We keep getting asked by farm and outdoor stores for a double spinner target for pistol shooters: steel marks that swing or spin when you hit them, then come back to the same position on their own. People shoot it on their own land in front of a dirt bank and hate walking up to reset things. I want one easy mark, at least 135 mm across, and one hard one, no more than 115 mm. A 9 mm hit should give a big swing you can see, and a .44 Magnum should send it right round, either way. It has to take both calibres anywhere on the marks, and the marks mustn't crater, because craters throw fragments back at people.

One person of up to 80 kg sets it up on bare soil without tools. It then stays out in rain and mud all season, and nobody will look after it much. When a mark is worn out, the owner should be able to change it at home with simple hand tools. Keep the whole thing under 4 kg, and within 750 mm high and 300 mm wide, so it fits the shelf and a car boot.

We'd make about 10,000 a year. It'll sell for around $45, so it needs to leave the factory for under $15. How you make it and who supplies it is up to you.

**Design reasoning**

**What a bullet does to it**

A 9 mm bullet brings about 2.8 N s (8 g at 350 m/s) and a .44 Magnum about 6 N s. The marks have to stop that and turn it into motion. The other load is the user: 80 kg is 800 N on whatever gets pushed into the soil.

A free-standing base is the first idea, and it fails on mass. Four kilos with the centre of gravity 350 mm up tip over a 300 mm deep base for about 1.2 J (31 mm of lift). One magnum hit can put up to 4.5 J into 4 kg. So the ground has to hold the target: two legs in the soil, with a crossbar to tread on.

**Heavy mark below, light mark above**

I could hang the two marks side by side on one bar. Even with the hard mark at 100 mm they take 235 of the 300 mm. With 10 mm legs that leaves 15 mm for each of three gaps, which is tight for loose parts, and each mark needs its own hub. I put them at opposite ends of one arm on one hub instead. The heavier mark hangs below and brings the arm back, so there is no spring to rust.

The marks are discs of 140 and 101.6 mm, both of 9.53 mm plate at 500 HB, the usual plate for steel marks. Going to 12.7 mm would add about 0.6 kg and break the 4 kg limit. With the arm level, the lower assembly (1.34 kg at 135 mm) works against the upper one (0.78 kg at 109 mm): 9.81 × (0.182 − 0.085) = 0.95 N m. Going over the top therefore takes 1.9 J. The rotor's inertia is about 0.038 kg m². A 9 mm in the middle of the small disc gives 0.34 N m s, or 1.5 J, which is a swing of about 120 degrees. A .44 there gives about 7 J and goes round.

A large disc of 152.4 mm would bring the arm back harder, but a turn would then take about 2.7 J. A .44 would have to land some 82 mm from the hub to bring that, and the small disc starts at 70.

The height adds up from the legs' lower ends: 217 mm of leg below the crossbar's centre, 8 mm to its top, 43 mm of clearance, 216 mm of sweep to the hub and 172 mm above it. That makes 656 mm.

**Changing a mark without a bolt in its face**

Welding the discs to the arm is cheapest, but the owner can't change them. A bolt through the face puts its head in the line of fire. So each disc has a tang, with two lugs standing on edge on its back. They form a fork over the arm, and one plain 8 mm pin goes through. The strike face stays flat.

With a single pin the arm must stop the disc from turning. Its tip bears on the back of the disc when a bullet hits, and its front edge bears on the end of the tang at rest. I leave 5 degrees between the two stops, so paint can't jam them.

Weight keeps both tangs on their stops. The small disc's weight lies in front of its pin, so that is automatic. The large disc would hang free at about 11.2 degrees (its centre is 16.8 mm in front of the pin line and 85 mm below). Both discs lean with the face toward the ground, which throws splash downward: the small one by 12 degrees, the large one by 18. The larger lean keeps the large disc's tang on its stop and balances most of the small disc's forward weight. The pins sit 3 mm behind the hub's axis. Without that offset the arm would hang about 4 degrees out of plumb.

Leaning brings the small disc's inner rim 5 mm nearer the hub, where a hit turns the arm less. The pins are therefore 60 mm out from the hub, which keeps that rim at 70.

I estimate the peak from a magnum in the middle of the small disc at 550 N m on an arm tip and 37 kN on a pin, still to be tested. At the pin hole the arm is about 27 mm wide and 7.94 mm thick, so beside the hole it sees about 630 MPa. Further in it narrows to 25 mm, where the same moment makes about 665. Structural steel would bend, so the arm is 450 HB wear plate. That also suits an edge that faces the fire.

The pin in double shear sees 37,000 / 100.5 = 368 MPa. It is boron steel hardened as class 10.9, which yields at 940 MPa or more. Bending comes on top. With the load spread evenly over lugs and arm it would reach about 2,100 MPa, over twice what the pin stands, so the pin stays straight only if the load gathers beside the gaps. That is to be tested, not relied on. The lugs are 6.35 mm S355, which welds readily. Their holes see 37,000 / (2 × 8 × 6.35) = 364 MPa in bearing, against roughly 530 before they stretch.

**A hub that lives in mud**

Ball bearings need seals and a turned shaft, and the $15 rules those out. A 42 mm length of drawn tube hangs loose on the bar. Its 13.45 mm bore passes ribbed bar even at 12 mm over the ribs, and the gap leaves room for rust and grit. At worst, on a bar of 9.5 mm, the sleeve tilts by 3.9 in 42. That moves the large disc about 14 mm sideways, and the gap to each leg is about 50 mm. Two M12 washers, welded to the bar, leave 1.5 mm of end play.

**One bar for legs and axle**

Separate legs and a bolted axle need threads and joints. One length of 9.5 mm ribbed bar, bent twice at 45 mm radius, needs neither, and concrete bar is about the cheapest steel there is. The price is that the hub can't go on afterwards. Over its 42 mm length the bend bows by 5 mm, more than the bore's clearance, so the hub is threaded on while the bar is straight.

The crossbar is plain 16 mm round bar in S355, sawn square. The leg bar would only just bear steady weight there. A boot sole 100 mm wide, carrying 800 N at mid-span, makes 41 N m. The legs hold back about 15, which leaves 26. On the nominal 84.8 mm³ that is 307 MPa; between the ribs, where the core is 9.1 mm, it is about 350 against a yield of 355. A stamp, or all 800 N on a heel edge, would bend it. On 16 mm bar a stamp of twice the weight makes 1,600 × 254 / 4 / 402 = 253 MPa, for 0.25 kg more.

**Making 10,000**

Discs, arm and lugs are laser cut from flat plate. The discs and arm are already hard, so no heat treatment follows, and they are warmed before welding against cracks. The lugs go on in short runs, and the disc cools below 200 °C before each next one, to keep its face hard. The pins are headed from wire in one blow, with a rolled groove, and zinc plated. Washers and DIN 471 circlips are bought.

Order of assembly:
1. Weld the sleeve into the arm.
2. Thread washer, hub and washer onto the straight bar, then bend it.
3. Weld in the crossbar, set the end play and weld the washers on their outer sides.
4. Weld the lugs to the discs on a spacer and a jig pin.
5. Powder coat at 80 microns, frame and arm black, discs orange. Holes and forks have room for the coat, so nothing is masked. Free the hub and oil it.
6. Push the forks on from the front, then fit pins and circlips.

**Check against the brief**

- Marks: met, 140 mm against at least 135, and 102 against at most 115.
- Size and mass: size met, 656 mm high against 750 and 264 mm wide against 300. Mass is met only as drawn, at about 3.5 kg; the stronger hinges and the shielding have yet to fit into the 0.5 kg left.
- Room for full turns both ways: met, with 43 mm over the crossbar and about 50 mm to the legs, or some 35 with the sleeve fully tilted.
- Big swing from 9 mm and self-return: met by calculation, with about 120 degrees from the middle of the small disc and 60 from its inner rim. A 9 mm in the middle of the large disc, its lean taken off, is on the brink of going right round: (2.8 × 0.136)² / (2 × 0.038) = 1.9 J against 1.9. Friction in a dirty hub is to be tested.
- Full turn from .44: met by calculation, even close to the hinges. At the small disc's inner rim, 70 mm from the hub, it brings (6 × 0.07)² / (2 × 0.038) = 2.3 J against 1.9. At the large disc's, which sends it round the other way, 69 mm counts after the lean, and that brings 2.3 J too. What a dirty hub takes of that is to be tested.
- Both calibres anywhere on the marks: missed for .44 near a rim. I estimate 60 to 90 kN on a pin and 700 to 1,400 N m on an arm tip there. The lug holes stretch from about 54 kN, the pin yields in shear alone from about 55, and at the top of the range the arm would bend as well. The hinge loosens with such hits. Pins, lugs and arm must grow to bear the top of that range, bending included; sizes, mass and the discs' balance on thicker hinges have to be worked out. The pin's bending and the lug welds' fatigue life under magnums are to be tested.
- No craters or fragments thrown back: to be tested. The plate is 500 HB only nominally and softer near the welds. The face's hardness is to be measured over the lugs, as a 6 mm weld can soften 9.5 mm plate right through. Both discs lean toward the ground, and where the splash then goes is to be tested too. Stray bullets can crater the soft frame and hub, or strike the pin ends and circlips, which stand out up to 5 mm beside the tangs. How to shield these has to be worked out before release.
- Setting up by an 80 kg person: to be tested. The crossbar bears a stamp of twice the weight, at 253 MPa against 355, with the large disc swung out of the boot's way. Whether 800 N pushes the blunt legs fully into firm soil is to be tested.
- Standing in soil: to be tested. Held rigidly, the legs yield at about 220 N at the axle on the nominal section (2 × 355 × 84.8 / 269) and about 200 between the ribs, so the soil has to give. In hard or frozen ground the frame will lean and need resetting. Heavier legs are no sure way out: 16 mm bar adds 1.2 kg and springs back from only 2.8 J (2 × 355 × 402 / 269 = 1,060 N, over 5.2 mm), while a magnum can put 3.8 J into the 4.7 kg. Does the buyer accept the resetting?
- A season outdoors: to be tested. The bore is bare, and as paint wears off the hinges, the rock grows toward 10 degrees and the arm hangs up to about 3 degrees off plumb.
- Changing a mark: met while the pin is straight, one circlip and one pin, with circlip pliers. Whether a hammer and punch get a bent pin out is not shown; the stronger hinges must keep it straight enough to come out.
- $15: not costed. The bent bar, loose sleeve, flat-cut plates and unmasked coating serve it.

**Next**

1. Work out and draw the stronger hinges and the shielding; the model that follows doesn't have them yet.
2. Hold its release until both are in it, the tests above are passed, splash first, and the buyer has answered about the legs.
3. Weigh and cost the result.

design.py (build123d, millimetres) builds the pieces and their assembly, and ends with product, the parts list, where each made piece names the folder of its shop programs. Its other words: bodies: what moves as one, the first standing still; joins: how the copies of a body hold; joints: a tree, each at 0 in the pose drawn; holds_by: the pair that keeps a setting, or hand, or load; flexible: thin and springy; stops: copies that meet at the end of a range; order: each copy with the way it comes from, and how far; show: about six seconds of the product at work; stands: false if it is held, hung or bolted down; mounted: what a wall, door or bench holds; slack: loose by nature, but captive; along: threaded on before the wire is fixed; digs: goes into the ground; carries: the load of its use; yearly: how many are made in a year; spec: the ratings, loads, sizes and flows of such a product.

FILE: design.py
"""Double spinner target: two hard steel plates hinged to an arm that turns on a rebar ground frame."""
from math import sqrt

from build123d import *


REBAR = "structural steel S355"
HARD, FACE = "wear steel 450 HB", "wear steel 500 HB"
LUG_STEEL, MILD, PIN_STEEL = "structural steel S355", "mild steel S235", "bolt steel 23MnB4"

BAR_D = 9.525
CORE_D, RIB_D = 9.1, 10
RIB_PITCH, RIB_W, RIB_SLANT = 7.3, 1.4, 30
SEAM_D, SEAM_W, SEAM_TURN = 9.7, 1.2, 25            # the two long ribs, the one on the -y side turned toward the inside of the frame
CROSSBAR_LAND = 14.6            # two rib pitches, so that it ends between ribs and they clear the crossbar
WELD_LAND = 12                  # the ribs melt flat under each weld; no bead is drawn here, at the sleeve or at the lugs

# Frame
SPAN = 254                      # legs, centre to centre
AXLE_Z = 486
BEND_R = 45
END_CHAMFER = 0.4
CROSSBAR_Z = 217
CROSSBAR_L = SPAN - BAR_D
CROSSBAR_D = 16                 # plain round bar, to bear a stamp

# Hub. Both bores pass No. 3 rebar as rolled, 11.1 over its ribs and 12 at the most, with 1 or more to spare
SLEEVE_D, SLEEVE_L = 19.05, 42
SLEEVE_WALL = 2.8               # 3/4 in tube of 12 gauge
SLEEVE_BORE = SLEEVE_D - 2 * SLEEVE_WALL
END_PLAY = 1.5
WASHER_D, WASHER_BORE, WASHER_T = 20, 13, 2         # ISO 7092 M12
WASHER_X = (SLEEVE_L + END_PLAY) / 2
HUB_Z = AXLE_Z - (WASHER_BORE - BAR_D) / 2          # sleeve and washers hang on the bar; the gap under it drains and takes an oil can

# Hinges; the shooter stands on the +y side. Weight holds each plate's tang on the arm, and a hit rocks the plate back onto the arm's tip
HINGE_Z = 60
HINGE_Y = -3                    # off the axle, so that the arm hangs plumb
HINGE_HOLE = 8.6                # in arm and lugs, with room for the coat
SETBACK = 12                    # from the pin to the back of its plate
ROCK = 5                        # degrees between a plate's two stops
LEAN = 18                       # degrees: the large plate hangs with its weight behind its pin, and throws splash downward
SMALL_LEAN = 12                 # the small plate leans toward the shooter, and throws splash downward too

# Lugs
LUG_T = 6.35
SHORT_LUG, LONG_LUG = 44, 50
LUG_NOSE, LUG_NOSE_R, LUG_R = 12, 6, 1.5            # the nose reaches so far past the pin
LUG_DEPTH = 28
FORK_GAP = 9.25
FORK_W = FORK_GAP + 2 * LUG_T

# Plates, each with a tang on which its lugs stand flush; the strike side is one flat face
SMALL_D, LARGE_D, PLATE_T = 101.6, 140, 9.53
RIM = 15                        # from the pin to the near edge of the disc
NECK_R = 8

# Arm, of wear plate: its stops take the shock of each hit, and its edge faces the fire
ARM_T = 7.94
ARM_BACK, BOSS_D, BOSS_BLEND = 16, 44, 20           # its back edge lies so far behind the pins
ARM_BORE = SLEEVE_D + 0.3       # the sleeve passes right through
UPPER_TIP, LOWER_TIP = 22, 27                       # from the pins to the tips, along the plates
TIP_R, STOP_R = 3, 1
STOP_L, STOP_RELIEF = 5, 0.5                        # the edge is eased between the two stops, so that they bear far from the pin

# Hinge pin, plain and hardened as class 10.9; its head lies on the left lug and its end stands out of the right one
PIN_D, PIN_L, PIN_CHAMFER = 8, 26, 0.6
PIN_PLAY = 1.6                  # end play, with room for thick lugs and their coat
HEAD_D, HEAD_H, HEAD_RIM, UNDER_HEAD_R = 14, 3, 0.7, 0.2
GROOVE_D, GROOVE_W, GROOVE_AT = 7.6, 0.9, FORK_W + PIN_PLAY     # for the circlip

# Circlip DIN 471 8 x 0.8, beside the right lug
CLIP_T, CLIP_B, CLIP_GAP = 0.8, 1.5, 1.8
CLIP_EAR, CLIP_EAR_W, CLIP_HOLE = 3.2, 2.4, 1.2


def rebar(path):
    """Ribbed bar along a path that lies in the XZ plane."""
    def station(s):
        at, along = path.position_at(s / path.length), path.tangent_at(s / path.length)
        return Plane(at, x_dir=along.cross(Vector(0, 1, 0)), z_dir=along).location * Rot(Z=SEAM_TURN)

    count = int(path.length / RIB_PITCH) - 1
    first = (path.length - (count - 1) * RIB_PITCH) / 2
    with BuildPart() as bar:
        with BuildSketch(station(0)):
            Circle(CORE_D / 2)
            SlotOverall(SEAM_D, SEAM_W, rotation=90)
        sweep(path=path)
        with Locations(*[station(first + i * RIB_PITCH) for i in range(count)]):
            Cylinder(RIB_D / 2, RIB_W, rotation=(RIB_SLANT, 0, 0))
    return bar.part


def make_frame():
    """Both legs and the axle in one bar; origin in the middle of the axle."""
    with BuildLine(Plane.XZ) as path:
        FilletPolyline((-SPAN / 2, -AXLE_Z), (-SPAN / 2, 0), (SPAN / 2, 0), (SPAN / 2, -AXLE_Z), radius=BEND_R)
    with BuildPart() as frame:
        add(rebar(path.wire()))
        for land, places in ((CROSSBAR_LAND, [Pos(side * SPAN / 2, 0, CROSSBAR_Z - AXLE_Z) for side in (-1, 1)]),
                             (WELD_LAND, [Pos(side * WASHER_X) * Rot(Y=90) for side in (-1, 1)])):
            with Locations(*places):
                Cylinder(RIB_D, land, mode=Mode.SUBTRACT)
                Cylinder(BAR_D / 2, land)
        chamfer(frame.edges().group_by(Axis.Z)[0], END_CHAMFER)
    return frame.part


def make_crossbar():
    with BuildPart() as bar:
        Cylinder(CROSSBAR_D / 2, CROSSBAR_L, rotation=(0, 90, 0))
    return bar.part


def make_sleeve():
    with BuildPart() as sleeve:
        with BuildSketch(Plane.YZ):
            Circle(SLEEVE_D / 2)
            Circle(SLEEVE_BORE / 2, mode=Mode.SUBTRACT)
        extrude(amount=SLEEVE_L / 2, both=True)
    return sleeve.part


def arm_end(tip, lean):
    """Corners of one half of the arm: its back edge, the stop for the plate at the tip, and the stop for the tang."""
    def at(y, z, angle):
        return Vector(HINGE_Y, HINGE_Z) + Vector(y, z).rotate(Axis.Z, angle)

    back, hit = HINGE_Y - ARM_BACK, lean + ROCK
    tang = at(SETBACK, -LUG_NOSE - 1, lean)
    corners = [(back, at(-ARM_BACK, tip, hit).Y), at(SETBACK, tip, hit), at(SETBACK, tip - STOP_L, hit),
               at(SETBACK - STOP_RELIEF, 0, lean), at(SETBACK, STOP_L - LUG_NOSE, lean), tang, (tang.X, 0)]
    return [tuple(corner)[:2] for corner in corners]


def make_arm():
    upper = arm_end(UPPER_TIP, -SMALL_LEAN)
    lower = [(y, -z) for y, z in arm_end(LOWER_TIP, LEAN)]
    with BuildPart() as arm:
        with BuildSketch(Plane.YZ) as outline:
            Polygon(*upper[::-1], *lower, align=None)
            fillet([outline.vertices().sort_by_distance(end[1])[0] for end in (upper, lower)], STOP_R)
            fillet(outline.vertices().group_by(Axis.X)[0], TIP_R)
            Circle(BOSS_D / 2)
            fillet([v for v in outline.vertices() if 0 < round(abs(v.Y)) < BOSS_D / 2], BOSS_BLEND)
            Circle(ARM_BORE / 2, mode=Mode.SUBTRACT)
        extrude(amount=ARM_T / 2, both=True)
        with Locations(Plane.YZ), Locations((HINGE_Y, HINGE_Z), (HINGE_Y, -HINGE_Z)):
            Hole(HINGE_HOLE / 2)
    return arm.part


def plate(diameter):
    """Origin in the middle of the disc, the tang below it."""
    with BuildPart() as disc:
        with BuildSketch(Plane.XZ) as outline:
            Circle(diameter / 2)
            Rectangle(FORK_W, diameter / 2 + RIM + LUG_NOSE, align=(Align.CENTER, Align.MAX))
            fillet(outline.vertices().group_by(Axis.Y)[1], NECK_R)
        extrude(amount=PLATE_T / 2, both=True)
    return disc.part


def make_small_plate():
    return plate(SMALL_D)


def make_large_plate():
    return plate(LARGE_D)


def lug(length):
    """Stands on edge on the back of tang and disc; origin in the hinge hole."""
    with BuildPart() as part:
        with BuildSketch(Plane.YZ) as outline:
            with Locations((SETBACK, -LUG_NOSE)):
                Rectangle(LUG_DEPTH, length, align=(Align.MAX, Align.MIN))
            fillet(outline.vertices().group_by(Axis.X)[0].sort_by(Axis.Y)[-1], LUG_R)
            fillet(outline.vertices().group_by(Axis.X)[0].sort_by(Axis.Y)[0], LUG_NOSE_R)
            Circle(HINGE_HOLE / 2, mode=Mode.SUBTRACT)
        extrude(amount=LUG_T / 2, both=True)
    return part.part


def make_short_lug():
    return lug(SHORT_LUG)


def make_long_lug():
    return lug(LONG_LUG)


def make_washer():
    with BuildPart() as washer:
        with BuildSketch():
            Circle(WASHER_D / 2)
            Circle(WASHER_BORE / 2, mode=Mode.SUBTRACT)
        extrude(amount=WASHER_T)
    return washer.part


def make_hinge_pin():
    """Origin under the head, the shank down -z."""
    with BuildPart() as pin:
        with BuildSketch(Plane.XZ) as section:
            with BuildLine():
                Polyline((0, HEAD_H), (0, -PIN_L), (PIN_D / 2, -PIN_L), (PIN_D / 2, 0), (HEAD_D / 2, 0), (HEAD_D / 2, HEAD_RIM))
                TangentArc((0, HEAD_H), (HEAD_D / 2, HEAD_RIM), tangent=(1, 0))
            make_face()
            fillet(section.vertices().sort_by_distance((0, 0))[1], UNDER_HEAD_R)
            with Locations((GROOVE_D / 2, -GROOVE_AT)):
                Rectangle(PIN_D, GROOVE_W, align=(Align.MIN, Align.MAX), mode=Mode.SUBTRACT)
        revolve()
        chamfer(pin.edges().group_by(Axis.Z)[0], PIN_CHAMFER)
    return pin.part


def make_circlip():
    inner, ear_x = GROOVE_D / 2, (CLIP_GAP + CLIP_EAR_W) / 2
    hole_y = sqrt((inner + CLIP_EAR - CLIP_HOLE) ** 2 - ear_x ** 2)
    with BuildPart() as clip:
        with BuildSketch():
            with Locations((0, -0.2 * CLIP_B)):
                Circle(inner + 0.8 * CLIP_B)
            Rectangle(CLIP_GAP + 2 * CLIP_EAR_W, PIN_D, align=(Align.CENTER, Align.MIN))
            Circle(inner + CLIP_EAR, mode=Mode.INTERSECT)
            Circle(inner, mode=Mode.SUBTRACT)
            Rectangle(CLIP_GAP, PIN_D, align=(Align.CENTER, Align.MIN), mode=Mode.SUBTRACT)
            with Locations((-ear_x, hole_y), (ear_x, hole_y)):
                Circle(CLIP_HOLE / 2, mode=Mode.SUBTRACT)
        extrude(amount=CLIP_T)
    return clip.part


if __name__ == "__main__":
    hub = Pos(Z=HUB_Z)
    upper, lower = hub * Pos(0, HINGE_Y, HINGE_Z), hub * Pos(0, HINGE_Y, -HINGE_Z)
    standing, hanging = upper * Rot(X=-SMALL_LEAN), lower * Rot(Y=180) * Rot(X=LEAN)
    rim = Pos(0, SETBACK + PLATE_T / 2, RIM)
    lug_x = [-(FORK_GAP + LUG_T) / 2, (FORK_GAP + LUG_T) / 2]
    heads = [hinge * Rot(Y=-90) * Pos(Z=FORK_W / 2) for hinge in (upper, lower)]
    short_lug, long_lug, washer, pin, circlip = make_short_lug(), make_long_lug(), make_washer(), make_hinge_pin(), make_circlip()
    assembly = Compound(children=[
        Pos(Z=AXLE_Z) * make_frame(),  # Frame-1
        Pos(Z=CROSSBAR_Z) * make_crossbar(),  # Crossbar-1
        *[hub * Rot(Y=a) * Pos(Z=WASHER_X) * washer for a in (-90, 90)],  # Stop washer
        hub * make_sleeve(),  # Sleeve-1
        hub * make_arm(),  # Arm-1
        standing * rim * Pos(Z=SMALL_D / 2) * make_small_plate(),  # Small plate-1
        hanging * rim * Pos(Z=LARGE_D / 2) * make_large_plate(),  # Large plate-1
        *[standing * Pos(X=x) * short_lug for x in lug_x],  # Short lug
        *[hanging * Pos(X=x) * long_lug for x in lug_x],  # Long lug
        *[head * pin for head in heads],  # Hinge pin
        *[head * Pos(Z=-GROOVE_AT - (GROOVE_W + CLIP_T) / 2) * circlip for head in heads],  # Circlip
    ])

BLACK, ORANGE = "black paint", "#fa4c08 paint"
product = {
    "name": "Double spinner shooting target",
    "yearly": 10000,
    "pieces": {
        "Frame": {"folder": "frame", "material": REBAR, "finish": BLACK},
        "Crossbar": {"folder": "crossbar", "material": "structural steel S355", "finish": BLACK},
        "Sleeve": {"folder": "sleeve", "material": MILD, "finish": BLACK},
        "Arm": {"folder": "arm", "material": HARD, "finish": BLACK},
        "Small plate": {"folder": "small_plate", "material": FACE, "finish": ORANGE},
        "Large plate": {"folder": "large_plate", "material": FACE, "finish": ORANGE},
        "Short lug": {"folder": "short_lug", "material": LUG_STEEL, "finish": ORANGE},
        "Long lug": {"folder": "long_lug", "material": LUG_STEEL, "finish": ORANGE},
        "Hinge pin": {"folder": "hinge_pin", "material": PIN_STEEL, "finish": "zinc steel"},
        "Stop washer": {"bought": "washer ISO 7092 M12, 13 x 20 x 2, unplated", "material": MILD, "finish": BLACK},      # coated with the frame
        "Circlip": {"bought": "shaft circlip DIN 471 8 x 0.8, groove 7.6 x 0.9, stainless", "material": "stainless spring steel 301",
                    "finish": "stainless steel", "grams": 0.235, "flexible": True},
    },
    "bodies": {
        "frame": ["Frame-1", "Crossbar-1", "Stop washer-1", "Stop washer-2"],
        "arm": ["Arm-1", "Sleeve-1"],
        "upper plate": ["Small plate-1", "Short lug-1", "Short lug-2", "Hinge pin-1", "Circlip-1"],
        "lower plate": ["Large plate-1", "Long lug-1", "Long lug-2", "Hinge pin-2", "Circlip-2"],
    },
    "joins": [      # MIG in ER80S wire. The washers are welded along their upper halves, on the outside
        ["Crossbar-1", "Frame-1", "weld"], ["Stop washer-1", "Frame-1", "weld"], ["Stop washer-2", "Frame-1", "weld"],
        ["Sleeve-1", "Arm-1", "weld"],
        # Lugs, on a spacer and a jig pin: a 6 mm fillet round the heel and over the disc, then a seam 3 deep along the tang and round the nose
        ["Short lug-1", "Small plate-1", "weld"], ["Short lug-2", "Small plate-1", "weld"],
        ["Long lug-1", "Large plate-1", "weld"], ["Long lug-2", "Large plate-1", "weld"],
    ],
    "joints": [     # a hit moves each, and weight brings it back; the sleeve hangs loose on the bar; the pins are drawn centred in their holes
        {"name": "spin", "type": "hinge", "on": "frame", "moves": "arm", "at": [0, 0, HUB_Z], "axis": [1, 0, 0], "holds_by": "load", "slack": True},
        {"name": "upper hinge", "type": "hinge", "on": "arm", "moves": "upper plate", "at": [0, HINGE_Y, HUB_Z + HINGE_Z], "axis": [1, 0, 0], "range": [0, ROCK], "holds_by": "load"},
        {"name": "lower hinge", "type": "hinge", "on": "arm", "moves": "lower plate", "at": [0, HINGE_Y, HUB_Z - HINGE_Z], "axis": [-1, 0, 0], "range": [0, ROCK], "holds_by": "load"},
    ],
    "stops": [{"joint": joint, "at": angle, "between": [copy, "Arm-1"]}
              for joint, copy in (("upper hinge", "Small plate-1"), ("lower hinge", "Large plate-1")) for angle in (0, ROCK)],
    "order": [
        {"group": "hub", "steps": [{"put": ["Arm-1"]}, {"put": ["Sleeve-1"], "from": [1, 0, 0], "travel": SLEEVE_L}]},
        {"group": "upper paddle", "steps": [{"put": ["Small plate-1"]}, {"put": ["Short lug-1", "Short lug-2"], "from": [0, -1, 0], "travel": 30}]},
        {"group": "lower paddle", "steps": [{"put": ["Large plate-1"]}, {"put": ["Long lug-1", "Long lug-2"], "from": [0, -1, 0], "travel": 30}]},
        # Washers and hub go on the bar while it is straight; it is then bent, and the washers are welded last
        {"put": ["Frame-1"]},
        {"put": ["Stop washer-1"], "along": "Frame-1"},
        {"put": ["@hub"], "along": "Frame-1"},
        {"put": ["Stop washer-2"], "along": "Frame-1"},
        {"put": ["Crossbar-1"], "from": [0, -1, 0], "travel": 40},
        {"put": ["@upper paddle"], "from": [0, 1, 0], "travel": 50},
        {"put": ["@lower paddle"], "from": [0, 1, 0], "travel": 50},
        {"put": ["Hinge pin-1", "Hinge pin-2"], "from": [-1, 0, 0], "travel": 30},
        {"put": ["Circlip-1", "Circlip-2"], "from": [1, 0, 0], "travel": 10},
    ],
    "show": [
        {"move": {"lower hinge": ROCK}, "seconds": 0.2},
        {"move": {"spin": -80, "lower hinge": 0}, "seconds": 0.5},
        {"move": {"spin": 40}, "seconds": 0.7},
        {"move": {"spin": 0}, "seconds": 0.5},
        {"move": {"upper hinge": ROCK}, "seconds": 0.2},
        {"move": {"spin": 780, "upper hinge": 0}, "seconds": 2.4},
        {"move": {"spin": 690}, "seconds": 0.7},
        {"move": {"spin": 730}, "seconds": 0.6},
        {"move": {"spin": 720}, "seconds": 0.4},
    ],
    "carries": [{"on": ["Crossbar-1"], "newtons": 800}],       # a shooter's whole weight treads the legs in
    "spec": {"size": [265, None, 655], "grams": 3480,
             # A .44 Magnum in the middle of a plate is a blow of 6 N s; these are its peak moments on the arm's tips, taken as steady
             "loads": [{"joint": "upper hinge", "newton_metres": 550}, {"joint": "lower hinge", "newton_metres": 550}]},
    # Soil holds only the legs' lower ends, and must give under a hit: held rigidly they bend from 220 N at the axle
    "stands": False, "mounted": ["Frame-1"], "digs": ["Frame-1"],
}
